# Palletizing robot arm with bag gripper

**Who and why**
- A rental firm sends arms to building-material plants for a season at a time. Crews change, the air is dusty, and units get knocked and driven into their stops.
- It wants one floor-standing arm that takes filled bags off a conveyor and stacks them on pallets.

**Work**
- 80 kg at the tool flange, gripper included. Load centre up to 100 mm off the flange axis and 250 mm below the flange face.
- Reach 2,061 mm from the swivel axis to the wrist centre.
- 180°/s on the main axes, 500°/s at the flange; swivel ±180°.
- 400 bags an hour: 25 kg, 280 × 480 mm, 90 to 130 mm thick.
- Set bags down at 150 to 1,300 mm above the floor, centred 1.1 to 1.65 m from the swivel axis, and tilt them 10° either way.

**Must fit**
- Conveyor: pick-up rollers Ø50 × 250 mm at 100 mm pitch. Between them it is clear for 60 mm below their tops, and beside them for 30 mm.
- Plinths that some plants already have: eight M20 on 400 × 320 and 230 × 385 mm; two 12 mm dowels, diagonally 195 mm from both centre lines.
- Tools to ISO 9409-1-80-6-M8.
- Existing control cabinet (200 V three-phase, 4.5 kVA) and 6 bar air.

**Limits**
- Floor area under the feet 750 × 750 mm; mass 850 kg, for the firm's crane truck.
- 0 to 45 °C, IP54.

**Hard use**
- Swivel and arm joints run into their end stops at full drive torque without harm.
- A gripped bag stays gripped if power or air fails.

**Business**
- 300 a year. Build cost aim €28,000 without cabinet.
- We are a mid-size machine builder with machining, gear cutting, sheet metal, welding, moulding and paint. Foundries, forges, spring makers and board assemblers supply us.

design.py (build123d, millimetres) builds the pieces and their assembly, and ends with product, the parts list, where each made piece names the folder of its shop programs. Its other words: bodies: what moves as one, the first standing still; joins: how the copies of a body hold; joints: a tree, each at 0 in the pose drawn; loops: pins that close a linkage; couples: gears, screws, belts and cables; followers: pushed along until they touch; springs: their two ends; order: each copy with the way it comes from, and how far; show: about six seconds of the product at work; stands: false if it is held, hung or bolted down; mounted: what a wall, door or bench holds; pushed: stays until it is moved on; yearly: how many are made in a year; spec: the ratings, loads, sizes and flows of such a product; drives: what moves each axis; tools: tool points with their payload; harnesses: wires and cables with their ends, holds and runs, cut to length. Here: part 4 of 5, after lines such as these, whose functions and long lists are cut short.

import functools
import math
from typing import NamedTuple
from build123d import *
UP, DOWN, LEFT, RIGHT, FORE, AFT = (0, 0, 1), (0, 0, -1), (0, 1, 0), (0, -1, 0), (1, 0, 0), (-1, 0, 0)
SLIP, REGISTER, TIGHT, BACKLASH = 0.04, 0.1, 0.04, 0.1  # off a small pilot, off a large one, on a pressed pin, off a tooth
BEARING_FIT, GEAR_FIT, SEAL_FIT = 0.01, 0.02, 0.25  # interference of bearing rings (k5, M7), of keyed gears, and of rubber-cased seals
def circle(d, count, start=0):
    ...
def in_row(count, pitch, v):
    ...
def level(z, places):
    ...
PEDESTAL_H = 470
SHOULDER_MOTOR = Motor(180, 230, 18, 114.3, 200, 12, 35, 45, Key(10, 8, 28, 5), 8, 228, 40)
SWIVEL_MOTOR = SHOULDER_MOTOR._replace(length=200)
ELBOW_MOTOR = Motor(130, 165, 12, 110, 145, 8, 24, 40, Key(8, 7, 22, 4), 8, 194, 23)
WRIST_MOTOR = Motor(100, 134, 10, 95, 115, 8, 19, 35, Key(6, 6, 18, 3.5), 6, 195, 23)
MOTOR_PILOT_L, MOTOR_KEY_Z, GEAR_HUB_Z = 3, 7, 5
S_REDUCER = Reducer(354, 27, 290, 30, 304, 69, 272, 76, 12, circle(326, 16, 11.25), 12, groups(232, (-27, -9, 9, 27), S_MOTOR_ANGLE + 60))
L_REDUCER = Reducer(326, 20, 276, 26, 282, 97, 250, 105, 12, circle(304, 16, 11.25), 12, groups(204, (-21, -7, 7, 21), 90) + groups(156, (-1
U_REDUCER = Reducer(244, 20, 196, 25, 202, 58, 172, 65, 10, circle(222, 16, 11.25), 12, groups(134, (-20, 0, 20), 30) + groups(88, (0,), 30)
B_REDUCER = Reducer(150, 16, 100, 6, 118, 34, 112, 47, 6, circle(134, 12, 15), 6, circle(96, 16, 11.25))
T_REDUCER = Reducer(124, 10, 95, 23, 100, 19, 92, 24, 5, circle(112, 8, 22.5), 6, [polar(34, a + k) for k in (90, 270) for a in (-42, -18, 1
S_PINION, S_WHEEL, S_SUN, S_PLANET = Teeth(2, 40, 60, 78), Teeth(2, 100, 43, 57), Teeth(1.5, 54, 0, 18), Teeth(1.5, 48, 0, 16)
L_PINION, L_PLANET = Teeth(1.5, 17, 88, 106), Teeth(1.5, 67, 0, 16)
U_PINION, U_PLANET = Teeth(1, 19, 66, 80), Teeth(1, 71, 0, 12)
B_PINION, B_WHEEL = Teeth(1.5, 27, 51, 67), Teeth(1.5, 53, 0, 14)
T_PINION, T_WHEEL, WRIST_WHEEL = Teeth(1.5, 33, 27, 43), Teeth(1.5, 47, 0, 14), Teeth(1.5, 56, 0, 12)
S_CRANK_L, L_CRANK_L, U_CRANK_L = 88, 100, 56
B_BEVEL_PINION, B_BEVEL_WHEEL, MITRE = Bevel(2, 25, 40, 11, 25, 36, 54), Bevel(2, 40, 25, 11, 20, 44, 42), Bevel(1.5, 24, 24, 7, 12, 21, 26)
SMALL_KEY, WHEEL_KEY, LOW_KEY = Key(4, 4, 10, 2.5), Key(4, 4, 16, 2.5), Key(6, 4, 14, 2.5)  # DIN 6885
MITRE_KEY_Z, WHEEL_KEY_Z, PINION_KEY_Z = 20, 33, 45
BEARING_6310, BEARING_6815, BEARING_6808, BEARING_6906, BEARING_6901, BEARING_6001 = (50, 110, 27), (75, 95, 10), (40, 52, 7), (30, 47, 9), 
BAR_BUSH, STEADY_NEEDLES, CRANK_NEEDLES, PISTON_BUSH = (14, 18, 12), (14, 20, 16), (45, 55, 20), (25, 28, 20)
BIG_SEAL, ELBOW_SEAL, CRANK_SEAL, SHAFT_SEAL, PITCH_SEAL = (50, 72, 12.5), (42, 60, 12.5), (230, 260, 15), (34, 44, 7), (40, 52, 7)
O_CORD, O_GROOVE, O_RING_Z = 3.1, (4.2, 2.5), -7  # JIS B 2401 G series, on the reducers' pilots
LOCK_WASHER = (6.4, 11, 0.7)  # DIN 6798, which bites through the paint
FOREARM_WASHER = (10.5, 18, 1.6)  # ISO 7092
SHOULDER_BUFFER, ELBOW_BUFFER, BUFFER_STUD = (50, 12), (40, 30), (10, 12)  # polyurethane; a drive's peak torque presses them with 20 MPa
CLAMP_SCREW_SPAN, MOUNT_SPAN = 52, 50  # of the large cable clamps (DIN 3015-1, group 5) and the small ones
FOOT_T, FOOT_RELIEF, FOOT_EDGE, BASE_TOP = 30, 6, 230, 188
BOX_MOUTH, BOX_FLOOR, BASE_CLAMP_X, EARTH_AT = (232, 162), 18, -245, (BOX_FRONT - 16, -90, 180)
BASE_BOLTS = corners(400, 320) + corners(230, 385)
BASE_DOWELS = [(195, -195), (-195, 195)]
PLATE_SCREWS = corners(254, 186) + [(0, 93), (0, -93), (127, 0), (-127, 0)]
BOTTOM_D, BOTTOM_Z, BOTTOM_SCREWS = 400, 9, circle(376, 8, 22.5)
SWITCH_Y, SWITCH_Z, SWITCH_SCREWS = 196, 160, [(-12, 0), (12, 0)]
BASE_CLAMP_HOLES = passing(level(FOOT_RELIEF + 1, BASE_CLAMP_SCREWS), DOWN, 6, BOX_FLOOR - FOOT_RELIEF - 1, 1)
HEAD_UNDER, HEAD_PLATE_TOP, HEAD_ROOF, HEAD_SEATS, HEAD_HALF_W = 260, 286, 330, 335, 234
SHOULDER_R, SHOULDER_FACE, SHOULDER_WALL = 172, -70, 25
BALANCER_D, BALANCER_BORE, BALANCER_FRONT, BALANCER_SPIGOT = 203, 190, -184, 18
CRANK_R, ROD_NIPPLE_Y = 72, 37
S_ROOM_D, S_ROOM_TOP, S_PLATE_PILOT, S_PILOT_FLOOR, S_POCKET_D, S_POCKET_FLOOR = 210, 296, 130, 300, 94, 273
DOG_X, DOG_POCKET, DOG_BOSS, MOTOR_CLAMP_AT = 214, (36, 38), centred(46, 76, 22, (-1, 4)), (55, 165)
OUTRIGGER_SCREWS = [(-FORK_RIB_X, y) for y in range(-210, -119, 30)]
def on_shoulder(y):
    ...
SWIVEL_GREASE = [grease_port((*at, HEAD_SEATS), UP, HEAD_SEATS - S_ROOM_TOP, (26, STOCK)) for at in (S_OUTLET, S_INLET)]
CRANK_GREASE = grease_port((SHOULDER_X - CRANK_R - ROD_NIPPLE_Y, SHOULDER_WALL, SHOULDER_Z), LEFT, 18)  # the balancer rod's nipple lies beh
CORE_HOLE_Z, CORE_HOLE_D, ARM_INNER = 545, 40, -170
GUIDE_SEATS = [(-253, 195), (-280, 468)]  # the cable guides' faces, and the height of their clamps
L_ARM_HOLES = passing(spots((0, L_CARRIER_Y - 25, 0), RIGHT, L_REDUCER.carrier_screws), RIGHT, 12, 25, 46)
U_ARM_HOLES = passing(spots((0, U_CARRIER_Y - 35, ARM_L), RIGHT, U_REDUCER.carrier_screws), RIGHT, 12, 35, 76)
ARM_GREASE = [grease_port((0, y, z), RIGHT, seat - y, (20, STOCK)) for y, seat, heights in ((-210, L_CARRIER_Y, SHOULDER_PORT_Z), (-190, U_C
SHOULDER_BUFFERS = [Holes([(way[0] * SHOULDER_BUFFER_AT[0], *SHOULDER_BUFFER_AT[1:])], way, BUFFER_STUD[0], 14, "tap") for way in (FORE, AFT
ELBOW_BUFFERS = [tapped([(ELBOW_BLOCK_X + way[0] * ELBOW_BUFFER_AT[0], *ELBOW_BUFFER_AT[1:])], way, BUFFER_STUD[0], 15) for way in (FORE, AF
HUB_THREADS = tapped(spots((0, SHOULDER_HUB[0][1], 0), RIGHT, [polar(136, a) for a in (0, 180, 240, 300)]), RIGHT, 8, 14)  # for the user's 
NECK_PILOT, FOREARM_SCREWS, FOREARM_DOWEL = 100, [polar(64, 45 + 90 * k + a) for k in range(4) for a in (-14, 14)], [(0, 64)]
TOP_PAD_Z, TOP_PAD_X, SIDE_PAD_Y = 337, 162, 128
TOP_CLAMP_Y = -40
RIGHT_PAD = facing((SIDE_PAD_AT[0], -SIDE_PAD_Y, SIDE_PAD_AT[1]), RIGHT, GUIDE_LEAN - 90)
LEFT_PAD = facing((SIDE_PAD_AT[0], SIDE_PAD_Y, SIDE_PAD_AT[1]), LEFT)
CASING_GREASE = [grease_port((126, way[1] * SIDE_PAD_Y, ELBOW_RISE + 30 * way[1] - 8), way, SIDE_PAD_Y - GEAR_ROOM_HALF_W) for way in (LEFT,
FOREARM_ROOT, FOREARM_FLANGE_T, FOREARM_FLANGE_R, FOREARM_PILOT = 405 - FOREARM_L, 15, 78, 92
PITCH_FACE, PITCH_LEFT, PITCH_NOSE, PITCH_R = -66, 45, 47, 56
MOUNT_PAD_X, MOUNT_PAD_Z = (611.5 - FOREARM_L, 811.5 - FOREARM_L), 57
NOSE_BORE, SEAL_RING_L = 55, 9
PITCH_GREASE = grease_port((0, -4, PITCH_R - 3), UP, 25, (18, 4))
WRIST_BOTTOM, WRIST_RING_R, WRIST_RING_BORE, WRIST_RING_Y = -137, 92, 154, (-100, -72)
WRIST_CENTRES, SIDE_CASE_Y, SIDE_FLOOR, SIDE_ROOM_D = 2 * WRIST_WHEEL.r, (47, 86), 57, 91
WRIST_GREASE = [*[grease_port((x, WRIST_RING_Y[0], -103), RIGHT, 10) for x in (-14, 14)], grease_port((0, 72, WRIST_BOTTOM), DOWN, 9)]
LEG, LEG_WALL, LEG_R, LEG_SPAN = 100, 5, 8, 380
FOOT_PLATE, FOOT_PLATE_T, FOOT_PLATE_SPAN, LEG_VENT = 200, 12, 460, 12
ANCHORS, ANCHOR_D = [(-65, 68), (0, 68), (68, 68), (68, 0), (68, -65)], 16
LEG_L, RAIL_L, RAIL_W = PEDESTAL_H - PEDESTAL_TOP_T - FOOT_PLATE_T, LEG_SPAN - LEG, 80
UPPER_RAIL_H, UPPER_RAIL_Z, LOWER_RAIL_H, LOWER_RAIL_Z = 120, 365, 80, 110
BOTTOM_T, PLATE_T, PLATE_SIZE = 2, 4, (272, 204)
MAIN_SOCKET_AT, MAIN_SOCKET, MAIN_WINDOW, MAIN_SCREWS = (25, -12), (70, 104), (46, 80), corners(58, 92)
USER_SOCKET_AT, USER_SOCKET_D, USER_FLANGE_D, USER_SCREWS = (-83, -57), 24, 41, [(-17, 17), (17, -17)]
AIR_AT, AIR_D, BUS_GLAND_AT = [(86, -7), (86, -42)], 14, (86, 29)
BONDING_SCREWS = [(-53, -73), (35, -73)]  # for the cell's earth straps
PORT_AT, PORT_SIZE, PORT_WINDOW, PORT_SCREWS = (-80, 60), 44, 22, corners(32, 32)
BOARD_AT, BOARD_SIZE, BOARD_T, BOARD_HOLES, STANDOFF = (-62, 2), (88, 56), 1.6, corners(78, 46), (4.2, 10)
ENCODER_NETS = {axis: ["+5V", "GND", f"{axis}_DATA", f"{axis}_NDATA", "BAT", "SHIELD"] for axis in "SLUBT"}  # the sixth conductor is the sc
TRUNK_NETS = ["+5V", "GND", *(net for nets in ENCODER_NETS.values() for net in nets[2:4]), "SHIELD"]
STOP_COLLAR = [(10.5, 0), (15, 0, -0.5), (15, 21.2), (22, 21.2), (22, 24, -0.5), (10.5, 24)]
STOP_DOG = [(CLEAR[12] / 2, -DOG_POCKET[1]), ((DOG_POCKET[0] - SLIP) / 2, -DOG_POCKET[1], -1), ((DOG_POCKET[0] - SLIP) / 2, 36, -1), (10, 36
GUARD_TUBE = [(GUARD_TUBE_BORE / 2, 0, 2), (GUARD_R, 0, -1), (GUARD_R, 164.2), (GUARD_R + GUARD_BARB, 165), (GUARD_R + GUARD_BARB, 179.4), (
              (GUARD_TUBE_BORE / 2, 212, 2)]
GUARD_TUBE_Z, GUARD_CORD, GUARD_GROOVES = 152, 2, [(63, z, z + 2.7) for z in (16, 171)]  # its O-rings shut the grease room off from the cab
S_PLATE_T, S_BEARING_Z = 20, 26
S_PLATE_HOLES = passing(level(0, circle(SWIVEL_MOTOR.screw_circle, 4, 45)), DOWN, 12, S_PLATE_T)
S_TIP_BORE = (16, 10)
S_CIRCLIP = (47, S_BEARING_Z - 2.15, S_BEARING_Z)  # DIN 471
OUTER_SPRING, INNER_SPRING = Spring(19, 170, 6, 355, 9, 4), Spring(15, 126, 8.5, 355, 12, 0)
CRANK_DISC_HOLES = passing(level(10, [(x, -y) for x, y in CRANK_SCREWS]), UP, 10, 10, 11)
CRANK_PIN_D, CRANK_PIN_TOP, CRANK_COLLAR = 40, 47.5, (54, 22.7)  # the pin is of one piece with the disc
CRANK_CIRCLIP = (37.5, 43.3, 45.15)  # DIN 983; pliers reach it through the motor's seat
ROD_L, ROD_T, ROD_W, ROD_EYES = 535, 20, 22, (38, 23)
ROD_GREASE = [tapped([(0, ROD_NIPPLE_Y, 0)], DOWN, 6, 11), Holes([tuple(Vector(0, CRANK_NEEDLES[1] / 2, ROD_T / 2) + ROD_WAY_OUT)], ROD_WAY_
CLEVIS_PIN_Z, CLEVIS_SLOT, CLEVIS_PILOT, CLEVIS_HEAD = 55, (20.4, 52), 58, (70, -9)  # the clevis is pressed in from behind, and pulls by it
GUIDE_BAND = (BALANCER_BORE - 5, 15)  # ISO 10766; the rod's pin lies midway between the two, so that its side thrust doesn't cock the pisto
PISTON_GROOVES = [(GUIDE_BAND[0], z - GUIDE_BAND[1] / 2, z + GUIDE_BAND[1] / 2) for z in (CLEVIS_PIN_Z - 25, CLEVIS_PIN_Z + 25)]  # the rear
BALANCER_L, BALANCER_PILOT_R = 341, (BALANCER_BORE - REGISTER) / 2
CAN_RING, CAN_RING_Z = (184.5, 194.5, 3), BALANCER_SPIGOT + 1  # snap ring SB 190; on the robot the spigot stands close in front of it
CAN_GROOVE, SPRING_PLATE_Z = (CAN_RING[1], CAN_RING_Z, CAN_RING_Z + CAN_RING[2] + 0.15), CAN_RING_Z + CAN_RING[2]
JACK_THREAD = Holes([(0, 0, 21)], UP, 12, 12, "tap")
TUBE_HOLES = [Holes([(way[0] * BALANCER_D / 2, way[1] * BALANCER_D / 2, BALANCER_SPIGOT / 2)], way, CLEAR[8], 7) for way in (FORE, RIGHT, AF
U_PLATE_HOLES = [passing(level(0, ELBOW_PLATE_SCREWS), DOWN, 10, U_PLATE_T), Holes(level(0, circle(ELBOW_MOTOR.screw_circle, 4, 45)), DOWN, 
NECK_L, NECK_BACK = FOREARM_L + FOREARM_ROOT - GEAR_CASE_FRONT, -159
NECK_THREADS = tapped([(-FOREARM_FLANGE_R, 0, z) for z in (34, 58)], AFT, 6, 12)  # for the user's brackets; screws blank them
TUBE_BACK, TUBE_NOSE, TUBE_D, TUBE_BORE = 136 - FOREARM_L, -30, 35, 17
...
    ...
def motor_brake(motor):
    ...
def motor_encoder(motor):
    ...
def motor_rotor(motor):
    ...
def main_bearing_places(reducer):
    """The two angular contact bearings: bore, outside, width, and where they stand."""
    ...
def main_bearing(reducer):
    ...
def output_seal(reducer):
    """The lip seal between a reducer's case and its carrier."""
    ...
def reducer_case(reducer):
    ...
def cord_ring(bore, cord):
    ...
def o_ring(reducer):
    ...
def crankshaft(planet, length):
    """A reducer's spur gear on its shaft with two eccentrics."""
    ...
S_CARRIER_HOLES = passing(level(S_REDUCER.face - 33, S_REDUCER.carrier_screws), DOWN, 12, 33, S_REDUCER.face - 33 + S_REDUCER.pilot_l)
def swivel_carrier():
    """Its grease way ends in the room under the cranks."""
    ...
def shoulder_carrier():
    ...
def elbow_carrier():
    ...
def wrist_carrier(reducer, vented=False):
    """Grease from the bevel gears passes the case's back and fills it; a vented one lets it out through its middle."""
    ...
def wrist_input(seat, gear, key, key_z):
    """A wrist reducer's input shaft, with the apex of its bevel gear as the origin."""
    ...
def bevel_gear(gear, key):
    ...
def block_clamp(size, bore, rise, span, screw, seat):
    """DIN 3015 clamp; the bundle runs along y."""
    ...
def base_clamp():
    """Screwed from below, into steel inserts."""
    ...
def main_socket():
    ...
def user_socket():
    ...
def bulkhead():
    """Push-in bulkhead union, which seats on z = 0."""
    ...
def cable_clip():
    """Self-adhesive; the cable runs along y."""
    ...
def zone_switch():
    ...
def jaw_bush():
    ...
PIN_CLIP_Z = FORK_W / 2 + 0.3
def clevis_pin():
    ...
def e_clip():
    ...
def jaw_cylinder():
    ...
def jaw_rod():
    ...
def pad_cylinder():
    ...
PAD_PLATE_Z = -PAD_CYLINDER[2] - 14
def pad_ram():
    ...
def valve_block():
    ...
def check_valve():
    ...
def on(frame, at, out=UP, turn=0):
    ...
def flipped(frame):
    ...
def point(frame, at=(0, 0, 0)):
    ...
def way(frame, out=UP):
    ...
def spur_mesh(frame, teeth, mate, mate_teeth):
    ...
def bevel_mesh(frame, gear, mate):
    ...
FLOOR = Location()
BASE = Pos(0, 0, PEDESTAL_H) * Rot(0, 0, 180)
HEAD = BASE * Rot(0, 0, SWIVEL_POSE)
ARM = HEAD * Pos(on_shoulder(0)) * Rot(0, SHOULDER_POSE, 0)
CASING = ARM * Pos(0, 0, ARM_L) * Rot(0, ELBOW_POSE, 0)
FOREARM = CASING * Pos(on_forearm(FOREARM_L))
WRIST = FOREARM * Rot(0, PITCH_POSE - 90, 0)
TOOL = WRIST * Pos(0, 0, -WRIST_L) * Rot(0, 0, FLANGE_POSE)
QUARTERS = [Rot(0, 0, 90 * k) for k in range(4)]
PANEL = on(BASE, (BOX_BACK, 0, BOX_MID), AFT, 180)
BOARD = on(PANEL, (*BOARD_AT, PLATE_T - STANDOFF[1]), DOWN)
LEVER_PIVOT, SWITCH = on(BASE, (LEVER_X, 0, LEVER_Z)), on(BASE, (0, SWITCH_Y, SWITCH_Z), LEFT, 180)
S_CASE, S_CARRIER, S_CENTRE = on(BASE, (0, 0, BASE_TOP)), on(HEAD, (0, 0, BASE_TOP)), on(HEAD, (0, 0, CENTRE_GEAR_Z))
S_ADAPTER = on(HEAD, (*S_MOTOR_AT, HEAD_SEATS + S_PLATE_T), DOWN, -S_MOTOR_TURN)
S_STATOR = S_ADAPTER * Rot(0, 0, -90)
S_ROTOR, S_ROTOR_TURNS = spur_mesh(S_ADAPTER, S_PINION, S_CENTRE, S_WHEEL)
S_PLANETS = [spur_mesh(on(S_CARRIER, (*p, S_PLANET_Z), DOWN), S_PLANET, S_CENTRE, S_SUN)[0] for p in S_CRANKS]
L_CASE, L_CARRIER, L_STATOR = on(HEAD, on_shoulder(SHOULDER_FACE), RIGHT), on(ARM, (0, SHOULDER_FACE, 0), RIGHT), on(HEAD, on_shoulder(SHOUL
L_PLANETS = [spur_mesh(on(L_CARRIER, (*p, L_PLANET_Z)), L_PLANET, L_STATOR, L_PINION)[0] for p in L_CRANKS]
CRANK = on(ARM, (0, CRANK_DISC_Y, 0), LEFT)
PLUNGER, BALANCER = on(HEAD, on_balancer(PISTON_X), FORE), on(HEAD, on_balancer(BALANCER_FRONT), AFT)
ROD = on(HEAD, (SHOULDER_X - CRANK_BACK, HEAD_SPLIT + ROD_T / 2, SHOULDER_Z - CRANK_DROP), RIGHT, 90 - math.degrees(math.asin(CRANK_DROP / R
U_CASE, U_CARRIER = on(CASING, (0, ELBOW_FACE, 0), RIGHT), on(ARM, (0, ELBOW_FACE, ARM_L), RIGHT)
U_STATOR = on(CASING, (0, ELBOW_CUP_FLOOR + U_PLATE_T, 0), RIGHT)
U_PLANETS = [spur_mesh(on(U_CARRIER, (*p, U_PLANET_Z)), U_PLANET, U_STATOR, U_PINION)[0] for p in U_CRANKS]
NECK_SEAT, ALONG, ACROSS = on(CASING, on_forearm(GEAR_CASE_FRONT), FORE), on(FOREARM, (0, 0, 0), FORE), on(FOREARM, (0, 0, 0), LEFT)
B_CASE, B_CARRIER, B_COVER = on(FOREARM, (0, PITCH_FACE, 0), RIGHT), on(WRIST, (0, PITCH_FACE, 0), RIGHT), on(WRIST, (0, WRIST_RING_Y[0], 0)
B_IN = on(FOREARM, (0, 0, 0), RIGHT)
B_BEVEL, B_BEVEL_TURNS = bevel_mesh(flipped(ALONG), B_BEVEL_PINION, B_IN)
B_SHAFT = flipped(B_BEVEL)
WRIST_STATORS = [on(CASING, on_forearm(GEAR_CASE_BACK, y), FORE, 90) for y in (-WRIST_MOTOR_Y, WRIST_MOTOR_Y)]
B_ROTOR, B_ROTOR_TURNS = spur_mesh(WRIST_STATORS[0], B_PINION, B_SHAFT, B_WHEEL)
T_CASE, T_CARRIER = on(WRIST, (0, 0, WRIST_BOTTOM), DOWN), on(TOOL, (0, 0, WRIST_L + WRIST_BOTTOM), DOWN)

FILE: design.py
T_IN = on(WRIST, (0, 0, -WRIST_CENTRES), DOWN)
CARTRIDGES = [on(WRIST, (0, 0, z), LEFT) for z in (0, -WRIST_CENTRES)]
LOWER_CROSS, LOWER_TURNS = bevel_mesh(CARTRIDGES[1], MITRE, T_IN)
UPPER_CROSS, UPPER_TURNS = spur_mesh(CARTRIDGES[0], WRIST_WHEEL, LOWER_CROSS, WRIST_WHEEL)
T_BEVEL, T_BEVEL_TURNS = bevel_mesh(flipped(ALONG), MITRE, UPPER_CROSS)
T_SHAFT = flipped(T_BEVEL)
T_ROTOR, T_ROTOR_TURNS = spur_mesh(WRIST_STATORS[1], T_PINION, T_SHAFT, T_WHEEL)
CROSSES = [UPPER_CROSS, LOWER_CROSS]
SIDE = on(WRIST, (0, SIDE_CASE_Y[1], 0), LEFT, 180)

GUIDES = [on(ARM, (0, y, z), RIGHT) for y, z in GUIDE_SEATS]
GUIDE_PAD, SOCKET_PAD, TOP_PAD = CASING * RIGHT_PAD.location, CASING * LEFT_PAD.location, on(CASING, (TOP_PAD_X, 0, TOP_PAD_Z))
CLAMPS = [*[on(HEAD, (x, y, HEAD_SEATS + OUTRIGGER_T), UP, turn) for x, y, turn in OUTRIGGER_CLAMPS], *[guide * Pos(0, 0, GUIDE_T) for guide in GUIDES],
          on(GUIDE_PAD, (BRACKET_FACE, 0, ELBOW_CLAMP_OUT), FORE, 90), TOP_PAD * Pos(0, TOP_CLAMP_Y, 0)]
CLAMPS_ON_SHEET, CLAMPS_ON_CASTINGS = (0, 1, 4), (2, 3, 5)
BASE_CLAMP, CLIPS = on(BASE, (BASE_CLAMP_X, 0, BOX_FLOOR), UP, 90), [on(FLOOR, (x, -y / 2, LOWER_RAIL_Z + 20), RIGHT, 90) for x, y in ((70, LEG_SPAN + RAIL_W), (LEG_SPAN / 2, LEG_SPAN + LEG))]
LINE_CLAMPS = [*[on(FOREARM, (x, 0, MOUNT_PAD_Z), UP, 90) for x in MOUNT_PAD_X], on(TOOL, (*GRIPPER_CLAMP_AT, -ADAPTER_L)), on(HEAD, (*MOTOR_CLAMP_AT, HEAD_SEATS))]
HARNESS_SEAL, EARTH = on(HEAD, (0, 0, GUARD_TUBE_Z + GUARD_TUBE[-1][1])), on(BASE, EARTH_AT, AFT)
USER_SOCKETS = [on(PANEL, (*USER_SOCKET_AT, PLATE_T)), on(SOCKET_PAD, (BRACKET_FACE, SOCKET_Y, SOCKET_OUT), FORE)]
UNIONS = [*[on(PANEL, (*p, PLATE_T)) for p in (*AIR_AT, BUS_GLAND_AT)], *[on(SOCKET_PAD, (BRACKET_FACE, y, SOCKET_OUT), FORE) for y in ELBOW_AIR_Y]]

HALVES = [TOOL, TOOL * Rot(0, 0, 180)]
JAWS = [on(half, (0, PIVOT_Y, PIVOT_Z), FORE) for half in HALVES]
CHEEKS = [on(half, (CHEEK_X + CHEEK_T, 0, 0), AFT, 180) for half in HALVES]
BLADES = [on(jaw, (BLADE_OUT - TINE_L, -BLADE_DROP, 0), LEFT) for jaw in JAWS]
LUG_PIN, ROD_PIN = Vector(JAW_LEVER_X, LUG_Y, FRAME_UNDER - LUG_DROP), Vector(JAW_LEVER_X, PIVOT_Y + LEVER_PIN[0], PIVOT_Z + LEVER_PIN[1])
JAW_CYLINDER_L = (ROD_PIN - LUG_PIN).length
JAW_CYLINDERS = [on(half, LUG_PIN, tuple((ROD_PIN - LUG_PIN).normalized())) for half in HALVES]
JAW_PINS = [on(half, at, FORE) for at in (LUG_PIN, ROD_PIN) for half in HALVES]
DECK, PRESS, VALVES = on(TOOL, (0, 0, -ADAPTER_L)), on(TOOL, (0, 0, FRAME_UNDER)), on(TOOL, (*VALVE_AT, -ADAPTER_L), UP, 90)


def at_holes(frame, holes, part):
    return [on(frame, at, holes.out) * part for at in holes.at]


def screws(frame, z, places, d, length, out=UP, kind=cap_screw):
    """Screws whose heads bear at that height of the frame."""
    return [on(frame, (*p, z), out) * kind(d, length) for p in places]


def case_screws(frame, reducer, length):
    return screws(frame, reducer.flange_t, reducer.case_screws, reducer.case_screw, length)


def motor_screws(frame, motor, length):
    return screws(frame, -motor.flange_t, circle(motor.screw_circle, 4, 45), motor.screw, length, DOWN)


def main_bearings(frame, reducer):
    return [frame * Pos(0, 0, z) * main_bearing(reducer) for z in main_bearing_places(reducer)[1]]


def seal_of(frame, reducer):
    return on(frame, (0, 0, reducer.body_l - 0.5), DOWN) * output_seal(reducer)


def keys(frame, seats):
    return [frame * Pos(d / 2 - key.sunk, 0, z) * parallel_key(key) for d, key, z in seats]


def each(frames, part, z=0):
    return [frame * Pos(0, 0, z) * part for frame in frames]


# ================================================================ assembly
if __name__ == "__main__":
    shaft_bearings = [ALONG * Pos(0, 0, z) for z in (TUBE_FRONT_SHOULDER, TUBE_FRONT_SHOULDER + BEARING_6906[2], TUBE_SHOULDER - BEARING_6906[2])]
    cross_bearings = [cartridge * Pos(0, 0, z) for cartridge in CARTRIDGES for z in CROSS_BEARING_Z]
    centre_bearings = [HEAD * Pos(0, 0, S_ROOM_TOP + k * BEARING_6815[2]) for k in (0, 1)]
    plug_holes = [(HEAD, SWIVEL_GREASE[0]), *[(ARM, h) for h in ARM_GREASE], *[(CASING, h) for h in CASING_GREASE], (FOREARM, PITCH_GREASE), (B_COVER, PITCH_COVER_HOLES[2]), (SIDE, SIDE_COVER_HOLES[1]),
                  (HEAD, SWIVEL_GREASE[1]), *[(WRIST, h) for h in WRIST_GREASE], (HEAD, CRANK_GREASE)]
    assembly = Compound(children=[
        *each([q * Pos(FOOT_PLATE_SPAN / 2, FOOT_PLATE_SPAN / 2) for q in QUARTERS], make_foot_plate()),  # Foot plate
        *each([q * Pos(LEG_SPAN / 2, LEG_SPAN / 2) for q in QUARTERS], make_pedestal_leg(), FOOT_PLATE_T),  # Pedestal leg
        *each([on(q, (-RAIL_L / 2, LEG_SPAN / 2, UPPER_RAIL_Z), FORE) for q in QUARTERS], make_upper_rail()),  # Upper rail
        *each([on(q, (-RAIL_L / 2, LEG_SPAN / 2, LOWER_RAIL_Z), FORE) for q in QUARTERS], make_lower_rail()),  # Lower rail
        BASE * make_pedestal_top(),  # Pedestal top
        *each([q * Pos(FOOT_PLATE_SPAN / 2 + x, FOOT_PLATE_SPAN / 2 + y) for q in QUARTERS for x, y in ANCHORS], anchor()),  # Floor anchor
        BASE * Pos(*BASE_DOWELS[0], -20) * dowel(12, 40),  # Base dowel
        on(BASE, (*BASE_DOWELS[1], 0), UP, -45) * diamond_pin(12, 40),  # Base diamond pin
        BASE * make_base(),  # Base
        *each([BASE * Pos(*p) for p in BASE_BOLTS], sleeve(21, 37, 3), FOOT_T),  # Base washer
        *each([BASE * Pos(*p) for p in BASE_BOLTS], hex_bolt(20, 55), FOOT_T + 3),  # Base bolt
        on(BASE, (0, 0, BOTTOM_Z), DOWN) * make_bottom_cover(),  # Bottom cover
        *screws(BASE, BOTTOM_Z - BOTTOM_T, BOTTOM_SCREWS, 5, 10, DOWN, button_screw),  # Bottom screw
        EARTH * sleeve(*LOCK_WASHER),  # Earth lock washer
        EARTH * Pos(0, 0, LOCK_WASHER[2]) * cap_screw(6, 12),  # Earth screw
        PANEL * make_connector_plate(),  # Connector plate
        *screws(PANEL, PLATE_T, PLATE_SCREWS, 6, 12),  # Plate screw
        *screws(PANEL, PLATE_T, BONDING_SCREWS, 6, 12),  # Bonding screw
        *at_holes(PANEL, SPARE_THREADS, button_screw(4, 6)),  # Blanking screw
        on(PANEL, (*MAIN_SOCKET_AT, PLATE_T)) * main_socket(),  # Main socket
        *each(USER_SOCKETS, user_socket()),  # User socket
        on(PANEL, (*PORT_AT, PLATE_T)) * make_port_cover(),  # Port cover
        *screws(PANEL, 2 * PLATE_T, [at[:2] for at in PLATE_THREADS.at], 4, 8),  # Socket screw
        *screws(USER_SOCKETS[1], PLATE_T, USER_SCREWS, 4, 8),  # Socket screw
        *each(UNIONS, bulkhead()),  # Air union
        *each(UNIONS, nut(AIR_D, 19, 5), -PLATE_T - 5),  # Union nut
        *each([on(PANEL, (*p, PLATE_T), DOWN) for p in shifted(BOARD_HOLES, BOARD_AT)], sleeve(3, *STANDOFF)),  # Standoff
        BOARD * make_battery_board(),  # Battery board
        *screws(BOARD, BOARD_T, BOARD_HOLES, 3, 6),  # Board screw
        LEVER_PIVOT * make_stop_lever(),  # Stop lever
        LEVER_PIVOT * make_stop_collar(),  # Stop collar
        LEVER_PIVOT * Pos(0, 0, STOP_COLLAR[-1][1]) * cap_screw(20, 50),  # Stop screw
        SWITCH * zone_switch(),  # Zone switch
        *screws(SWITCH, 6, SWITCH_SCREWS, 5, 16),  # Switch screw

        S_CASE * reducer_case(S_REDUCER),  # Swivel reducer case
        S_CASE * Pos(0, 0, O_RING_Z) * o_ring(S_REDUCER),  # Swivel O-ring
        *main_bearings(S_CASE, S_REDUCER),  # Swivel main bearing
        seal_of(S_CASE, S_REDUCER),  # Swivel output seal
        S_CASE * Pos(0, 0, 1 - S_REDUCER.pilot_l) * output_seal(S_REDUCER),  # Swivel output seal
        S_CARRIER * swivel_carrier(),  # Swivel reducer carrier
        *each(S_PLANETS, crankshaft(S_PLANET, S_CRANK_L)),  # Swivel crankshaft
        *case_screws(S_CASE, S_REDUCER, 45),  # Swivel case screw
        *at_holes(S_CARRIER, S_CARRIER_HOLES, cap_screw(12, 55)),  # Swivel carrier screw

        HEAD * make_swivel_head(),  # Swivel head
        S_CENTRE * make_centre_gear(),  # Centre gear
        *each(centre_bearings, inner_ring(*BEARING_6815)),  # Centre bearing inner
        *each(centre_bearings, outer_ring(*BEARING_6815)),  # Centre bearing outer
        HEAD * Pos(0, 0, GUARD_TUBE_Z) * make_guard_tube(),  # Guard tube
        *[HEAD * Pos(0, 0, GUARD_TUBE_Z + (z0 + z1) / 2) * cord_ring(d, GUARD_CORD) for d, z0, z1 in GUARD_GROOVES],  # Guard O-ring
        on(HEAD, (DOG_X, 0, HEAD_UNDER), DOWN) * make_stop_dog(),  # Stop dog
        *screws(HEAD, HEAD_UNDER - STOP_DOG[-1][1], [(DOG_X, 0)], 12, 80, DOWN),  # Dog screw
        S_ADAPTER * make_swivel_motor_plate(),  # Swivel motor plate
        S_ADAPTER * Pos(0, 0, GEAR_HUB_Z) * lip_seal(*BIG_SEAL),  # Input seal
        S_ADAPTER * Pos(0, 0, S_BEARING_Z) * inner_ring(*BEARING_6310),  # Input bearing inner
        S_ADAPTER * Pos(0, 0, S_BEARING_Z) * outer_ring(*BEARING_6310),  # Input bearing outer
        S_ROTOR * Pos(0, 0, S_BEARING_Z - 2) * circlip(S_CIRCLIP[0], 2),  # Input circlip
        S_ROTOR * make_swivel_input_gear(),  # Swivel input gear
        S_ROTOR * Pos(0, 0, S_PINION.z1 - S_TIP_BORE[1]) * cap_screw(8, 40),  # Swivel gear screw
        S_STATOR * motor_stator(SWIVEL_MOTOR),  # Swivel motor stator
        S_STATOR * motor_brake(SWIVEL_MOTOR),  # Swivel brake
        S_STATOR * motor_encoder(SWIVEL_MOTOR),  # Swivel encoder
        S_ROTOR * motor_rotor(SWIVEL_MOTOR),  # Swivel motor rotor
        *screws(S_ADAPTER, -SWIVEL_MOTOR.flange_t, [at[:2] for at in S_PLATE_HOLES.at], 12, 55, DOWN),  # Swivel motor screw

        L_CASE * reducer_case(L_REDUCER),  # Shoulder reducer case
        L_CASE * Pos(0, 0, O_RING_Z) * o_ring(L_REDUCER),  # Shoulder O-ring
        *main_bearings(L_CASE, L_REDUCER),  # Shoulder main bearing
        seal_of(L_CASE, L_REDUCER),  # Shoulder output seal
        L_CARRIER * shoulder_carrier(),  # Shoulder reducer carrier
        *each(L_PLANETS, crankshaft(L_PLANET, L_CRANK_L)),  # Shoulder crankshaft
        *case_screws(L_CASE, L_REDUCER, 45),  # Shoulder case screw
        L_STATOR * make_shoulder_input_gear(),  # Shoulder input gear
        L_STATOR * Pos(0, 0, L_PINION.z1) * cap_screw(8, 80),  # Shoulder gear screw
        L_STATOR * motor_stator(SHOULDER_MOTOR),  # Shoulder motor stator
        L_STATOR * motor_brake(SHOULDER_MOTOR),  # Shoulder brake
        L_STATOR * motor_encoder(SHOULDER_MOTOR),  # Shoulder encoder
        L_STATOR * motor_rotor(SHOULDER_MOTOR),  # Shoulder motor rotor
        *motor_screws(L_STATOR, SHOULDER_MOTOR, 35),  # Shoulder motor screw
        ARM * make_lower_arm(),  # Lower arm
        *at_holes(ARM, L_ARM_HOLES, cap_screw(12, 45)),  # Shoulder carrier screw
        *each([on(ARM, h.at[0], h.out) for h in SHOULDER_BUFFERS], buffer(*SHOULDER_BUFFER)),  # Stop buffer
        *each([on(ARM, h.at[0], h.out) for h in ELBOW_BUFFERS], buffer(*ELBOW_BUFFER)),  # Elbow buffer
        on(ARM, (0, ARM_INNER, CORE_HOLE_Z), LEFT) * core_plug(),  # Core plug
        *at_holes(ARM, HUB_THREADS, button_screw(8, 12)),  # Hub screw

        CRANK * make_crank_disc(),  # Crank disc
        *at_holes(CRANK, CRANK_DISC_HOLES, cap_screw(10, 30)),  # Crank screw
        on(CRANK, (0, 0, 8 + BIG_SEAL[2]), DOWN) * lip_seal(*BIG_SEAL),  # Input seal
        on(HEAD, on_shoulder(SHOULDER_FACE + 46), RIGHT) * lip_seal(*CRANK_SEAL),  # Crank seal
        CRANK * Pos(-CRANK_R, 0, CRANK_COLLAR[1]) * sleeve(CRANK_PIN_D - GEAR_FIT, CRANK_NEEDLES[0], CRANK_NEEDLES[2], 0.3),  # Crank bearing inner
        ROD * needle_ring(*CRANK_NEEDLES),  # Crank bearing outer
        on(CRANK, (-CRANK_R, 0, CRANK_CIRCLIP[1]), UP, 180) * split_ring(CRANK_CIRCLIP[0], 52, 1.75, 4.5),  # Crank circlip
        ROD * make_balancer_rod(),  # Balancer rod
        *at_holes(ROD, ROD_GREASE[0], flush_nipple()),  # Grease nipple
        ROD * Pos(0, ROD_L) * liner(*PISTON_BUSH),  # Piston bush
        PLUNGER * make_balancer_clevis(),  # Balancer clevis
        on(PLUNGER, (0, 0, CLEVIS_PIN_Z), FORE) * make_piston_pin(),  # Piston pin
        PLUNGER * make_balancer_piston(),  # Balancer piston
        *each([PLUNGER * Pos(0, 0, z) for _, z, _ in PISTON_GROOVES], split_ring(GUIDE_BAND[0], BALANCER_BORE - REGISTER, GUIDE_BAND[1], 6)),  # Piston guide band
        PLUNGER * Pos(0, 0, OUTER_SPRING.on_piston) * make_balancer_spring(),  # Balancer spring
        PLUNGER * make_inner_balancer_spring(),  # Inner balancer spring
        BALANCER * Pos(0, 0, SPRING_PLATE_Z) * make_spring_plate(),  # Spring plate
        BALANCER * Pos(0, 0, CAN_RING_Z) * split_ring(*CAN_RING, 24),  # Balancer circlip
        BALANCER * make_balancer_tube(),  # Balancer tube
        BALANCER * Pos(0, 0, BALANCER_L) * make_balancer_cap(),  # Balancer cap
        *at_holes(BALANCER * Pos(0, 0, BALANCER_L), JACK_THREAD, set_screw(JACK_THREAD.d, 10)),  # Jack plug
        *[screw for holes in TUBE_HOLES for screw in at_holes(BALANCER, holes, button_screw(8, 20))],  # Balancer screw

        U_CASE * reducer_case(U_REDUCER),  # Elbow reducer case
        U_CASE * Pos(0, 0, O_RING_Z) * o_ring(U_REDUCER),  # Elbow O-ring
        *main_bearings(U_CASE, U_REDUCER),  # Elbow main bearing
        seal_of(U_CASE, U_REDUCER),  # Elbow output seal
        U_CARRIER * elbow_carrier(),  # Elbow reducer carrier
        *each(U_PLANETS, crankshaft(U_PLANET, U_CRANK_L)),  # Elbow crankshaft
        *case_screws(U_CASE, U_REDUCER, 40),  # Elbow case screw
        *at_holes(ARM, U_ARM_HOLES, cap_screw(12, 55)),  # Elbow carrier screw
        CASING * make_elbow_casing(),  # Elbow casing
        U_STATOR * make_elbow_motor_plate(),  # Elbow motor plate
        *at_holes(U_STATOR, U_PLATE_HOLES[0], cap_screw(10, 30)),  # Elbow plate screw
        U_STATOR * Pos(0, 0, 19 - ELBOW_SEAL[2]) * lip_seal(*ELBOW_SEAL),  # Elbow seal
        U_STATOR * make_elbow_input_gear(),  # Elbow input gear
        U_STATOR * Pos(0, 0, U_PINION.z1) * cap_screw(8, 60),  # Elbow gear screw
        U_STATOR * motor_stator(ELBOW_MOTOR),  # Elbow motor stator
        U_STATOR * motor_brake(ELBOW_MOTOR),  # Elbow brake
        U_STATOR * motor_encoder(ELBOW_MOTOR),  # Elbow encoder
        U_STATOR * motor_rotor(ELBOW_MOTOR),  # Elbow motor rotor
        *motor_screws(U_STATOR, ELBOW_MOTOR, 25),  # Elbow motor screw

        *each(WRIST_STATORS, motor_stator(WRIST_MOTOR)),  # Wrist motor stator
        *each(WRIST_STATORS, motor_brake(WRIST_MOTOR)),  # Wrist brake
        *each(WRIST_STATORS, motor_encoder(WRIST_MOTOR)),  # Wrist encoder
        *each([B_ROTOR, T_ROTOR], motor_rotor(WRIST_MOTOR)),  # Wrist motor rotor
        *[screw for stator in WRIST_STATORS for screw in motor_screws(stator, WRIST_MOTOR, 25)],  # Wrist motor screw
        B_ROTOR * make_pitch_pinion(),  # Pitch pinion
        B_ROTOR * Pos(0, 0, B_PINION.z1) * cap_screw(6, 45),  # Pitch pinion screw
        T_ROTOR * make_turn_pinion(),  # Turn pinion
        T_ROTOR * Pos(0, 0, T_PINION.z1) * cap_screw(6, 20),  # Turn pinion screw
        NECK_SEAT * make_forearm_neck(),  # Forearm neck
        *at_holes(NECK_SEAT, NECK_THREADS, button_screw(6, 10)),  # Neck screw
        *each([on(NECK_SEAT, (*FOREARM_DOWEL[0], z), out, 90) for z, out in ((0, DOWN), (NECK_L, UP))], diamond_pin(8, 20)),  # Neck dowel
        FOREARM * make_forearm(),  # Forearm
        *each([NECK_SEAT * Pos(*p) for p in FOREARM_SCREWS], sleeve(*FOREARM_WASHER), NECK_L + FOREARM_FLANGE_T),  # Forearm washer
        *screws(NECK_SEAT, NECK_L + FOREARM_FLANGE_T + FOREARM_WASHER[2], FOREARM_SCREWS, 10, 120),  # Forearm screw
        B_SHAFT * make_pitch_shaft(),  # Pitch shaft
        *keys(B_SHAFT, TUBE_SEATS),  # Low key
        B_SHAFT * Pos(0, 0, TUBE_GEAR_Z) * make_pitch_wheel(),  # Pitch wheel
        B_SHAFT * Pos(0, 0, TUBE_GEAR_Z - 1.5) * circlip(TUBE_CIRCLIP[0], 1.5),  # Pitch circlip
        B_BEVEL * bevel_gear(B_BEVEL_PINION, LOW_KEY),  # Pitch bevel pinion
        *each(shaft_bearings, inner_ring(*BEARING_6906)),  # Shaft bearing inner
        *each(shaft_bearings, outer_ring(*BEARING_6906)),  # Shaft bearing outer
        ALONG * Pos(0, 0, TUBE_FRONT_SHOULDER - SEAL_RING_L) * make_seal_ring(),  # Seal ring
        *each([ALONG * Pos(0, 0, TUBE_FRONT_SHOULDER - SEAL_RING_L + SEAL_RING[-1][1]), on(NECK_SEAT, (0, 0, NECK_BACK + 17), DOWN)], lip_seal(*SHAFT_SEAL)),  # Shaft seal
        T_SHAFT * make_turn_shaft(),  # Turn shaft
        *keys(T_SHAFT, BAR_SEATS[:1]),  # Wheel key
        *keys(T_SHAFT, BAR_SEATS[1:]),  # Key
        T_SHAFT * Pos(0, 0, BAR_GEAR_Z) * make_turn_wheel(),  # Turn wheel
        T_SHAFT * Pos(0, 0, BAR_GEAR_Z - 1) * circlip(BAR_CIRCLIP[0], 1),  # Circlip
        ALONG * Pos(0, 0, TUBE_BACK) * inner_ring(*BEARING_6901),  # Bar bearing inner
        ALONG * Pos(0, 0, TUBE_BACK) * outer_ring(*BEARING_6901),  # Bar bearing outer
        ALONG * Pos(0, 0, TUBE_NOSE - BAR_BUSH[2]) * liner(*BAR_BUSH),  # Bar bush
        ALONG * Pos(0, 0, STEADY_Z) * liner(*STEADY_NEEDLES),  # Steady bearing
        ALONG * Pos(0, 0, PITCH_NOSE - 5) * sleeve(0, NOSE_BORE + SEAL_FIT, 6, 0.5),  # Nose cap

        B_CASE * reducer_case(B_REDUCER),  # Pitch reducer case
        *main_bearings(B_CASE, B_REDUCER),  # Pitch main bearing
        seal_of(B_CASE, B_REDUCER),  # Pitch output seal
        B_CARRIER * wrist_carrier(B_REDUCER, vented=True),  # Pitch reducer carrier
        B_IN * wrist_input(-PITCH_FACE, B_BEVEL_WHEEL, LOW_KEY, WHEEL_KEY_Z),  # Pitch reducer input
        B_IN * bevel_gear(B_BEVEL_WHEEL, LOW_KEY),  # Pitch bevel wheel
        *case_screws(B_CASE, B_REDUCER, 30),  # Pitch case screw
        WRIST * make_wrist_body(),  # Wrist body
        B_COVER * make_pitch_cover(),  # Pitch cover
        *at_holes(B_COVER, PITCH_COVER_HOLES[0], cap_screw(5, 20)),  # Ring screw
        *at_holes(B_COVER, PITCH_COVER_HOLES[1], cap_screw(6, 16)),  # Pitch carrier screw
        ACROSS * Pos(0, 0, PITCH_LEFT - 14) * inner_ring(*BEARING_6808),  # Support bearing inner
        ACROSS * Pos(0, 0, PITCH_LEFT - 14) * outer_ring(*BEARING_6808),  # Support bearing outer
        on(ACROSS, (0, 0, PITCH_LEFT), DOWN) * lip_seal(*PITCH_SEAL),  # Pitch seal
        *each(CARTRIDGES, make_cartridge()),  # Cartridge
        *[screw for cartridge in CARTRIDGES for screw in at_holes(cartridge, CARTRIDGE_HOLES, cap_screw(5, 16))],  # Cartridge screw
        *each(cross_bearings, inner_ring(*BEARING_6001)),  # Cross bearing inner
        *each(cross_bearings, outer_ring(*BEARING_6001)),  # Cross bearing outer
        *each(CROSSES, make_cross_shaft()),  # Cross shaft
        *[key for cross in CROSSES for key in keys(cross, CROSS_SEATS[:1])],  # Wheel key
        *[key for cross in CROSSES for key in keys(cross, CROSS_SEATS[1:])],  # Key
        *each([on(cross, (0, 0, CROSS_WHEEL_Z), DOWN) for cross in CROSSES], make_cross_wheel()),  # Cross wheel
        *each(CROSSES, circlip(CROSS_CIRCLIP[0], 1), CROSS_WHEEL_Z),  # Circlip
        *each([T_BEVEL, *CROSSES, T_IN], bevel_gear(MITRE, SMALL_KEY)),  # Mitre gear
        *each([T_BEVEL, *CROSSES], sleeve(*MITRE_SHIM), MITRE.back),  # Mitre shim
        SIDE * make_side_cover(),  # Side cover
        *at_holes(SIDE, SIDE_COVER_HOLES[0], cap_screw(5, 16)),  # Side cover screw
        T_CASE * reducer_case(T_REDUCER),  # Turn reducer case
        T_CASE * Pos(0, 0, O_RING_Z) * o_ring(T_REDUCER),  # Turn O-ring
        *main_bearings(T_CASE, T_REDUCER),  # Turn main bearing
        seal_of(T_CASE, T_REDUCER),  # Turn output seal
        T_CARRIER * wrist_carrier(T_REDUCER),  # Turn reducer carrier
        T_IN * wrist_input(-WRIST_BOTTOM - WRIST_CENTRES, MITRE, SMALL_KEY, MITRE_KEY_Z),  # Turn reducer input
        *case_screws(T_CASE, T_REDUCER, 20),  # Turn case screw
        TOOL * make_tool_flange(),  # Tool flange
        *at_holes(TOOL, FLANGE_CUTS[0], cap_screw(6, 16)),  # Flange screw
        *[plug for frame, holes in plug_holes for plug in at_holes(frame, holes, grease_plug())],  # Grease plug

        HEAD * Pos(0, 0, HEAD_SEATS) * make_outrigger(),  # Outrigger
        *screws(HEAD, HEAD_SEATS + OUTRIGGER_T, OUTRIGGER_SCREWS, 8, 20),  # Bracket screw
        *each([on(guide, (0, rise, 0), UP, 90) for guide, rise in zip(GUIDES, GUIDE_RISES)], make_guide_plate()),  # Guide plate
        *[screw for guide in GUIDES for screw in screws(guide, GUIDE_T, GUIDE_SCREWS, 8, 20)],  # Bracket screw
        GUIDE_PAD * make_elbow_guide(),  # Elbow guide
        *at_holes(GUIDE_PAD, ELBOW_GUIDE.holes[0], cap_screw(8, 20)),  # Bracket screw
        SOCKET_PAD * make_socket_bracket(),  # Socket bracket
        *at_holes(SOCKET_PAD, SOCKET_BRACKET.holes[0], cap_screw(8, 20)),  # Bracket screw
        TOP_PAD * make_cable_hood(),  # Cable hood
        *at_holes(TOP_PAD, HOOD.holes[0], cap_screw(6, 12)),  # Hood screw
        *each(CLAMPS, block_clamp(CLAMP_SIZE, CONDUIT_D, CLAMP_RISE, CLAMP_SCREW_SPAN, 6, CLAMP_SEAT)),  # Conduit clamp
        *[screw for k in CLAMPS_ON_CASTINGS for screw in screws(CLAMPS[k], CLAMP_SEAT, CLAMP_SCREWS, 6, 60)],  # Conduit clamp screw
        *[screw for k in CLAMPS_ON_SHEET for screw in screws(CLAMPS[k], CLAMP_SEAT, CLAMP_SCREWS, 6, 55)],  # Short clamp screw
        BASE_CLAMP * base_clamp(),  # Base clamp
        *at_holes(BASE, BASE_CLAMP_HOLES, cap_screw(6, 60)),  # Base clamp screw
        *each(CLIPS, cable_clip()),  # Cable clip
        *each(LINE_CLAMPS, block_clamp(LINE_CLAMP_SIZE, LINE_D, LINE_CLAMP_RISE, MOUNT_SPAN, 8, LINE_CLAMP_SEAT)),  # Line clamp
        HARNESS_SEAL * harness_seal(),  # Harness grommet
        *[screw for clamp in LINE_CLAMPS for screw in screws(clamp, LINE_CLAMP_SEAT, circle(MOUNT_SPAN, 2), 8, 35)],  # Line clamp screw

        TOOL * make_gripper_adapter(),  # Gripper adapter
        TOOL * Pos(*TOOL_DOWEL, FRAME_UNDER) * dowel(8, 80),  # Tool dowel
        TOOL * make_gripper_frame(),  # Gripper frame
        *at_holes(TOOL, ADAPTER_HOLES[0], cap_screw(8, 35)),  # Tool screw
        *at_holes(TOOL, FRAME_CUTS[-1], cap_screw(8, 30)),  # Adapter screw
        *each(CHEEKS, make_gripper_cheek()),  # Gripper cheek
        *each([on(cheek, (y, PIVOT_Z, CHEEK_T), DOWN) for cheek in CHEEKS for y in (-PIVOT_Y, PIVOT_Y)], jaw_bush()),  # Jaw bush
        *each(JAW_PINS[:2], make_cylinder_lug(), -JAW_T / 2),  # Cylinder lug
        *screws(TOOL, -ADAPTER_L, CHEEK_SCREWS + LUG_SCREWS + PAD_CYLINDER_SCREWS, 6, 30),  # Frame screw
        *each(JAWS, make_jaw_shaft()),  # Jaw shaft
        *each([jaw * Pos(0, 0, z) for jaw in JAWS for z in (JAW_ARM_X, -JAW_ARM_X - JAW_T)], make_jaw_arm()),  # Jaw arm
        *each([jaw * Rot(0, 0, -JAW_LEVER_LEAN) for jaw in JAWS], make_jaw_lever(), JAW_LEVER_X - JAW_T / 2),  # Jaw lever
        *each(BLADES, make_jaw_blade()),  # Jaw blade
        *[screw for blade in BLADES for screw in at_holes(blade, BLADE.holes[0], button_screw(6, 12))],  # Blade screw
        *each(JAW_CYLINDERS, jaw_cylinder()),  # Jaw cylinder
        *each(JAW_CYLINDERS, jaw_rod()),  # Jaw cylinder rod
        *each(JAW_PINS, clevis_pin()),  # Clevis pin
        *each([pin * Rot(0, 0, turn) for pin, turn in zip(JAW_PINS, (90, 90, 180, 180))], e_clip(), PIN_CLIP_Z),  # Pin clip

        PRESS * pad_cylinder(),  # Pad cylinder
        PRESS * pad_ram(),  # Pad ram
        on(PRESS, (0, 0, PAD_PLATE_Z - PAD.t), UP, 90) * make_top_pad(),  # Top pad
        *screws(PRESS, PAD_PLATE_Z - PAD.t, PAD_PLATE_SCREWS, 6, 12, DOWN, button_screw),  # Pad screw
        VALVES * valve_block(),  # Valve block
        on(VALVES, VALVE_INLET, FORE) * check_valve(),  # Check valve
        *screws(VALVES, 18, VALVE_SCREWS, 6, 30),  # Valve screw
    ])


# ================================================================ wiring
# The controller, with the main switch and all fuses, stands in a cabinet of its own, and every rail comes from it:
#   motors    200 V three-phase from one servo amplifier each; at rated torque swivel 20 A, shoulder 41 A, elbow 18 A, pitch and flange 4 A,
#             up to three times that for seconds; so wound, each motor reaches its axis's full speed on 200 V
#   brakes    24 V, 1 A each, from the brake relay, in each motor's power plug; without current they hold
#   encoders  5 V, 0.13 A each, and one serial pair each, through the battery board, whose 3.6 V cell keeps the turn counts;
#             their screens meet on the board, and go on to the base through its standoffs and to the controller through the main socket
#   gripper   24 V, 0.2 A through both user sockets: three outputs to the valves, and seven inputs from the cylinders' sensors and the pressure switch;
#             air at 6 bar through the unions, kept in the cylinders by the check valve if the supply or its hose fails
#   zone switch  24 V, on a cable of its own; it reports the passing stop dog to a plain input
# The stop buttons on the cabinet and the pendant drop the motor contactors and the brake relay.
AXES = {"S": (S_STATOR, SWIVEL_MOTOR, "6", 20), "L": (L_STATOR, SHOULDER_MOTOR, "16", 41), "U": (U_STATOR, ELBOW_MOTOR, "4", 18),
        "B": (WRIST_STATORS[0], WRIST_MOTOR, "0.75", 4), "T": (WRIST_STATORS[1], WRIST_MOTOR, "0.75", 4)}
PLUG_EXITS = {"S": (way(HEAD, FORE),) * 2, "L": (way(HEAD, LEFT), way(HEAD, AFT)), "U": (way(CASING),) * 2, "B": (way(CASING, FORE), way(CASING, LEFT)), "T": (way(CASING, LEFT),) * 2}
CORE_COLOURS = ("red", "black", "blue", "white", "orange", "brown", "green", "yellow", "grey", "pink", "violet", "white")
SENSOR_NETS = [("SHUT1", "OPEN1"), ("SHUT2", "OPEN2"), ("PAD_UP", "NO_BAG")]
USER_NETS = ("+24V", "0V", "JAW1", "JAW2", "PAD", *(net for pair in SENSOR_NETS for net in pair), "AIR_OK")
MAIN_BACK = on(PANEL, (*MAIN_SOCKET_AT, PLATE_T - 14), DOWN)
# One insert fills the main socket's 44 x 76. Contacts for 16 mm2 stand 14 apart, for 4 and 6 mm2 10 apart, and the fine ones 5
MAIN_CONTACTS = {"L": in_row(3, 14, 31) + [(-14, 17), (12, 17), (17, 17)], "earth": [(0, 17)], "S": in_row(4, 10, 5) + in_row(8, 5, -14)[6:], "U": in_row(4, 10, -5) + in_row(8, 5, -20)[6:],
                 "B": in_row(8, 5, -14)[:6], "T": in_row(8, 5, -20)[:6], "encoders": in_row(7, 5, -29) + in_row(6, 5, -34)}


def end(copy, by, frame, at=(0, 0, 0), out=UP, **more):
    return {"on": copy, "by": by, "at": point(frame, at), "out": way(frame, out), **more}


def hold(copy, frame, rise, along=LEFT):
    return {"by": copy, "at": point(frame, (0, 0, rise)), "along": way(frame, along)}


def led(frame, *places):
    return [point(frame, at) for at in places]


def run(cover, *via):
    return {"via": list(via), "cover": cover}


def cable(kind, d, start, stop, nets, amps):
    return {"kind": kind, "d": d, "from": start, "to": stop, "cores": [[net, str(k + 1), str(k + 1), CORE_COLOURS[k], amps] for k, net in enumerate(nets)]}


def hose(d, start, stop):
    return {"kind": f"PU hose {d}x{d * 2 // 3}", "d": d, "from": start, "to": stop}


def contacts(name):
    """Crimped contacts, which latch in the main socket's insert; they are listed as "spring" ends"""
    places = level(0, MAIN_CONTACTS[name])
    middle = [sum(values) / len(places) for values in zip(*places)]
    return end("Main socket-1", "spring", MAIN_BACK, middle, pins={str(k + 1): point(MAIN_BACK, at) for k, at in enumerate(places)})


def motor_ends(axis, k):
    frame, motor, _, _ = AXES[axis]
    name, copy = {"S": "Swivel", "L": "Shoulder", "U": "Elbow"}.get(axis, "Wrist"), 1 + (axis == "T")
    return {f"{axis} pins": contacts(axis),
            f"{axis} board": {"board": "Battery board-1", "ref": f"J{k + 2}", "keyed": "labelled by axis"},
            f"{axis} power": end(f"{name} motor stator-{copy}", f"M{motor.plug} 6", frame, power_socket(motor), FORE, exit=PLUG_EXITS[axis][0], keyed="labelled by axis"),
            f"{axis} encoder": end(f"{name} encoder-{copy}", "M17 6", frame, encoder_socket(motor), FORE, exit=PLUG_EXITS[axis][1], keyed="labelled by axis")}


def motor_wires(axis):
    _, _, size, amps = AXES[axis]
    cores = [("U", size, "red", amps), ("V", size, "white", amps), ("W", size, "black", amps), ("PE", size, "green-yellow", 0), ("BRAKE+", "0.5", "orange", 1), ("BRAKE-", "0.5", "blue", 1)]
    return [[net if net == "PE" else f"{axis}_{net}", f"{axis} pins.{k + 1}", f"{axis} power.{k + 1}", f"{mm2} mm2 flex PTFE 600 V {colour}", load] for k, (net, mm2, colour, load) in enumerate(cores)]


def encoder_wires(axis):
    return [[ENCODER_NETS[axis][pin - 1], f"{axis} board.{pin}", f"{axis} encoder.{pin}", f"0.25 mm2 flex PTFE 600 V {CORE_COLOURS[pin - 1]}", 0.13] for pin in (1, 2, 5)]


def encoder_pair(axis):
    """The serial pair and its screen's drain wire."""
    return {"kind": "3x0.14 screened robot cable", "d": 4, "from": f"{axis} board", "to": f"{axis} encoder",
            "cores": [[ENCODER_NETS[axis][pin - 1], str(pin), str(pin), CORE_COLOURS[pin - 1], 0.05] for pin in (3, 4, 6)]}


ARM_HARNESS = {
    "name": "Arm", "after": "Line clamp screw-8",
    "ends": {**{name: plug for k, axis in enumerate(AXES) for name, plug in motor_ends(axis, k).items()},
             **{f"user {k + 1}": end(f"User socket-{k + 1}", "solder", frame, (0, 0, -12), DOWN, row=way(frame, FORE), pitch=1.8) for k, frame in enumerate(USER_SOCKETS)},
             **{f"air {k}": end(f"Air union-{k}", "fitting", UNIONS[k - 1], (0, 0, -16), DOWN) for k in (1, 2, 4, 5)},
             "bus inlet": end("Air union-3", "fitting", UNIONS[2], (0, 0, -16), DOWN),
             "bus end": {"by": "open", "body": "upper arm", "at": point(TOP_PAD, (14, 60, 42)), "out": way(TOP_PAD, RIGHT)}},
    "holds": {**{name: hold(f"Conduit clamp-{k + 1}", CLAMPS[k], CLAMP_RISE) for k, name in enumerate(("head", "outrigger", "low", "high", "elbow", "top"))}, "base": hold("Base clamp-1", BASE_CLAMP, CLAMP_RISE),
              "motors": hold("Line clamp-4", LINE_CLAMPS[3], LINE_CLAMP_RISE), "fork": hold("Harness grommet-1", HARNESS_SEAL, -8, UP)},
    "runs": [
        *[[name, 195, "base"] for name in (*(f"{axis} pins" for axis in AXES), "user 1", "air 1", "air 2")], ["bus inlet", 215, "base"],
        *[run("sleeve", f"{axis} board", 215, "base") for axis in AXES],
        # From the base's clamp the bundle hangs clear of ledge and cover, and rises up the axis in one bend. Its greased wires slide in a loose sleeve.
        # The swivel's half turn twists them by 350 degrees a metre, or by 480 if only the rising 0.37 m takes it; the screened pairs bear 500, the thickest wires 600, and the hoses shear by 3 %.
        run("braid", "base", 505, *led(BASE, (-120, 0, 52), (-35, 0, 85), (0, 0, 170)), "fork"),
        run("white sleeve", "fork", 228, *led(HEAD, (18, 35, 403), (50, 105, 372)), "motors"),
        run("white sleeve", "motors", 270, *led(HEAD, (55, 260, 385), (15, 262, 448)), "S power"),
        run("white sleeve", "motors", 345, *led(HEAD, (50, 255, 400), (25, 230, 515)), "S encoder"),
        run("white sleeve", "motors", 280, *led(HEAD, (70, 245, 355), (135, 245, 395)), "L power"),
        run("white sleeve", "motors", 255, *led(HEAD, (45, 245, 375), (45, 245, 435)), "L encoder"),
        run("braid", "fork", 250, *led(HEAD, (-28, -36, 416), (-95, -88, 390)), "head"),
        run("conduit 31", "head", 178, *led(HEAD, (-246, -125, 370)), "outrigger"),
        run("conduit 31", "outrigger", 750, *led(HEAD, (-190, -300, 375), (50, -290, 480)), "low"),  # it bows outward, and so swings over the connector box and the stop lever
        run("conduit 31", "low", 276, "high"),
        run("conduit 31", "high", 681, *led(ARM, (5, -325, 725)), "elbow"),  # set at its clamps with the elbow 55 up, where it lies straight
        run("conduit 31", "elbow", 440, *led(CASING, (280, -290, 255), (250, -200, 310), (180, -125, 360)), "top"),
        run("sleeve", "top", 595, *led(CASING, (160, 110, 365), (70, 160, 250)), "U power"),
        run("sleeve", "top", 605, *led(CASING, (160, 120, 365), (60, 190, 250)), "U encoder"),
        run("sleeve", "top", 450, *led(CASING, (150, 90, 372), (100, 115, 365), (80, 0, 345)), "B power"),
        run("sleeve", "top", 515, *led(CASING, (145, 95, 378), (40, 110, 375), (-70, 40, 335)), "B encoder"),
        run("sleeve", "top", 435, *led(CASING, (145, 110, 365), (50, 170, 330)), "T power"),
        run("sleeve", "top", 510, *led(CASING, (145, 110, 372), (-40, 170, 320)), "T encoder"),
        run("sleeve", "top", 370, *led(CASING, (160, 120, 360), (115, 178, 285)), "user 2"),
        ["top", 445, *led(CASING, (165, 130, 360), (100, 185, 255)), "air 4"],
        ["top", 505, *led(CASING, (170, 135, 360), (85, 195, 230)), "air 5"],
        ["top", 108, "bus end"]],
    "wires": [*[wire for axis in AXES for wire in motor_wires(axis) + encoder_wires(axis)],
              *[[net, f"user 1.{k + 1}", f"user 2.{k + 1}", f"0.25 mm2 flex PTFE 600 V {CORE_COLOURS[k]}", 0.2] for k, net in enumerate(USER_NETS)]],
    "cables": [*map(encoder_pair, AXES), hose(8, "air 1", "air 4"), hose(8, "air 2", "air 5"),
               hose(8, "bus inlet", "bus end")]}
TRUNK_HARNESS = {
    "name": "Encoder trunk", "after": "Board screw-4",
    "ends": {"socket": contacts("encoders"), "board": {"board": "Battery board-1", "ref": "J1"}},
    "runs": [run("twisted", "socket", 145, *led(PANEL, (-10, 12, -60)), "board")],
    "wires": [[net, f"socket.{k + 1}", f"board.{k + 1}", f"AWG24 {CORE_COLOURS[k if k < 2 else 2 + k % 2]}", 0.65 if k < 2 else 0.05] for k, net in enumerate(TRUNK_NETS)]}
EARTH_HARNESS = {
    "name": "Earth", "after": "Board screw-4",
    "ends": {"socket": contacts("earth"), "base": end("Earth screw-1", "ring M6", EARTH, (0, 0, LOCK_WASHER[2]), LEFT, row=way(EARTH))},
    "runs": [["socket", 220, *led(BASE, (-280, -70, 80)), "base"]],
    "wires": [["PE", "socket.1", "base.1", "16 mm2 flex 600 V green-yellow", 0]]}
TOOL_HARNESS = {
    "name": "Tool line",
    "ends": {"plug": end("User socket-2", "M23 12", USER_SOCKETS[1], (0, 0, 16)), "air": end("Air union-4", "fitting", UNIONS[3], (0, 0, 16)),
             "valves": end("Valve block-1", "M12 12", VALVES, (VALVE_SIZE[0] / 2, 20, 15), FORE), "inlet": end("Check valve-1", "fitting", on(VALVES, VALVE_INLET, FORE), (0, 0, CHECK_VALVE_L))},
    "holds": {name: hold(f"Line clamp-{k + 1}", LINE_CLAMPS[k], LINE_CLAMP_RISE) for k, name in enumerate(("rear", "front", "gripper"))},
    "runs": [*[run("sleeve", name, length, *led(CASING, (400, 85, 290)), "rear") for name, length in (("plug", 410), ("air", 470))], run("conduit 16", "rear", 202, "front"),
             run("conduit 16", "front", 1200, *led(WRIST, (60, 0, 130), (200, -80, -40), (60, -220, -170)), "gripper"),
             ["gripper", 235, *led(DECK, (-100, 155, 8), (-50, 200, 8)), "valves"], ["gripper", 270, *led(DECK, (-95, 165, 20), (-30, 202, 15)), "inlet"]],
    "cables": [cable("12x0.14 robot cable", 5.8, "plug", "valves", USER_NETS, 0.2), hose(8, "air", "inlet")]}
SPARE_TURN = [(u - 38, -224 - 3 * k, PEDESTAL_H + 120 - v) for k, (u, v) in enumerate(circle(76, 8) + [(38, 0)])]
SWITCH_HARNESS = {
    "name": "Zone switch",
    "ends": {"switch": end("Zone switch-1", "lead", SWITCH, (0, 18, 24), RIGHT), "cabinet": {"by": "open", "at": (420, -260, 180), "out": AFT}},
    "holds": {"rail": hold("Cable clip-1", CLIPS[0], CLIP_RISE), "leg": hold("Cable clip-2", CLIPS[1], CLIP_RISE)},
    "runs": [{**run("orange sleeve", "switch", 795, *SPARE_TURN, (0, -272, PEDESTAL_H + 50), (0, -274, PEDESTAL_H - 20), (0, -266, 340), (0, -258, 230), (5, -246, 170), (26, -238, 138), "rail"), "dressed": True},
             run("orange sleeve", "rail", 122, "leg", 240, "cabinet")],
    "cables": [cable("3x0.34 cable", 5, "switch", "cabinet", ("+24V", "0V", "ZONE"), 0.1)]}


def gripper_hose(k, length, copy, frame, port, out, side, x, *places):
    return {"name": f"Gripper hose {k}", "cables": [hose(6, "valve", "port")], "runs": [["valve", length, *led(DECK, *places, (*HOSE_HOLES[k - 1], -FRAME_T / 2)), "port"]],
            "ends": {"valve": end("Valve block-1", "fitting", VALVES, (x, side[1] * VALVE_SIZE[1] / 2, 20), side), "port": end(copy, "fitting", frame, port, out)}}


def sensor_lead(k, length, copy, frame, at, side, *places):
    return {"name": f"Sensor lead {k}", "cables": [cable("4x0.14 cable", 3.9, "sensor", "plug", ("+24V", SENSOR_NETS[k - 1][1], "0V", SENSOR_NETS[k - 1][0]), 0.02)],
            "runs": [["sensor", length, *led(DECK, *places), "plug"]],
            "ends": {"sensor": end(copy, "lead", frame, at), "plug": end("Valve block-1", "M8 4", VALVES, (*SWITCH_SOCKETS[k - 1], 30), exit=way(TOOL, side), keyed="labelled by cylinder")}}
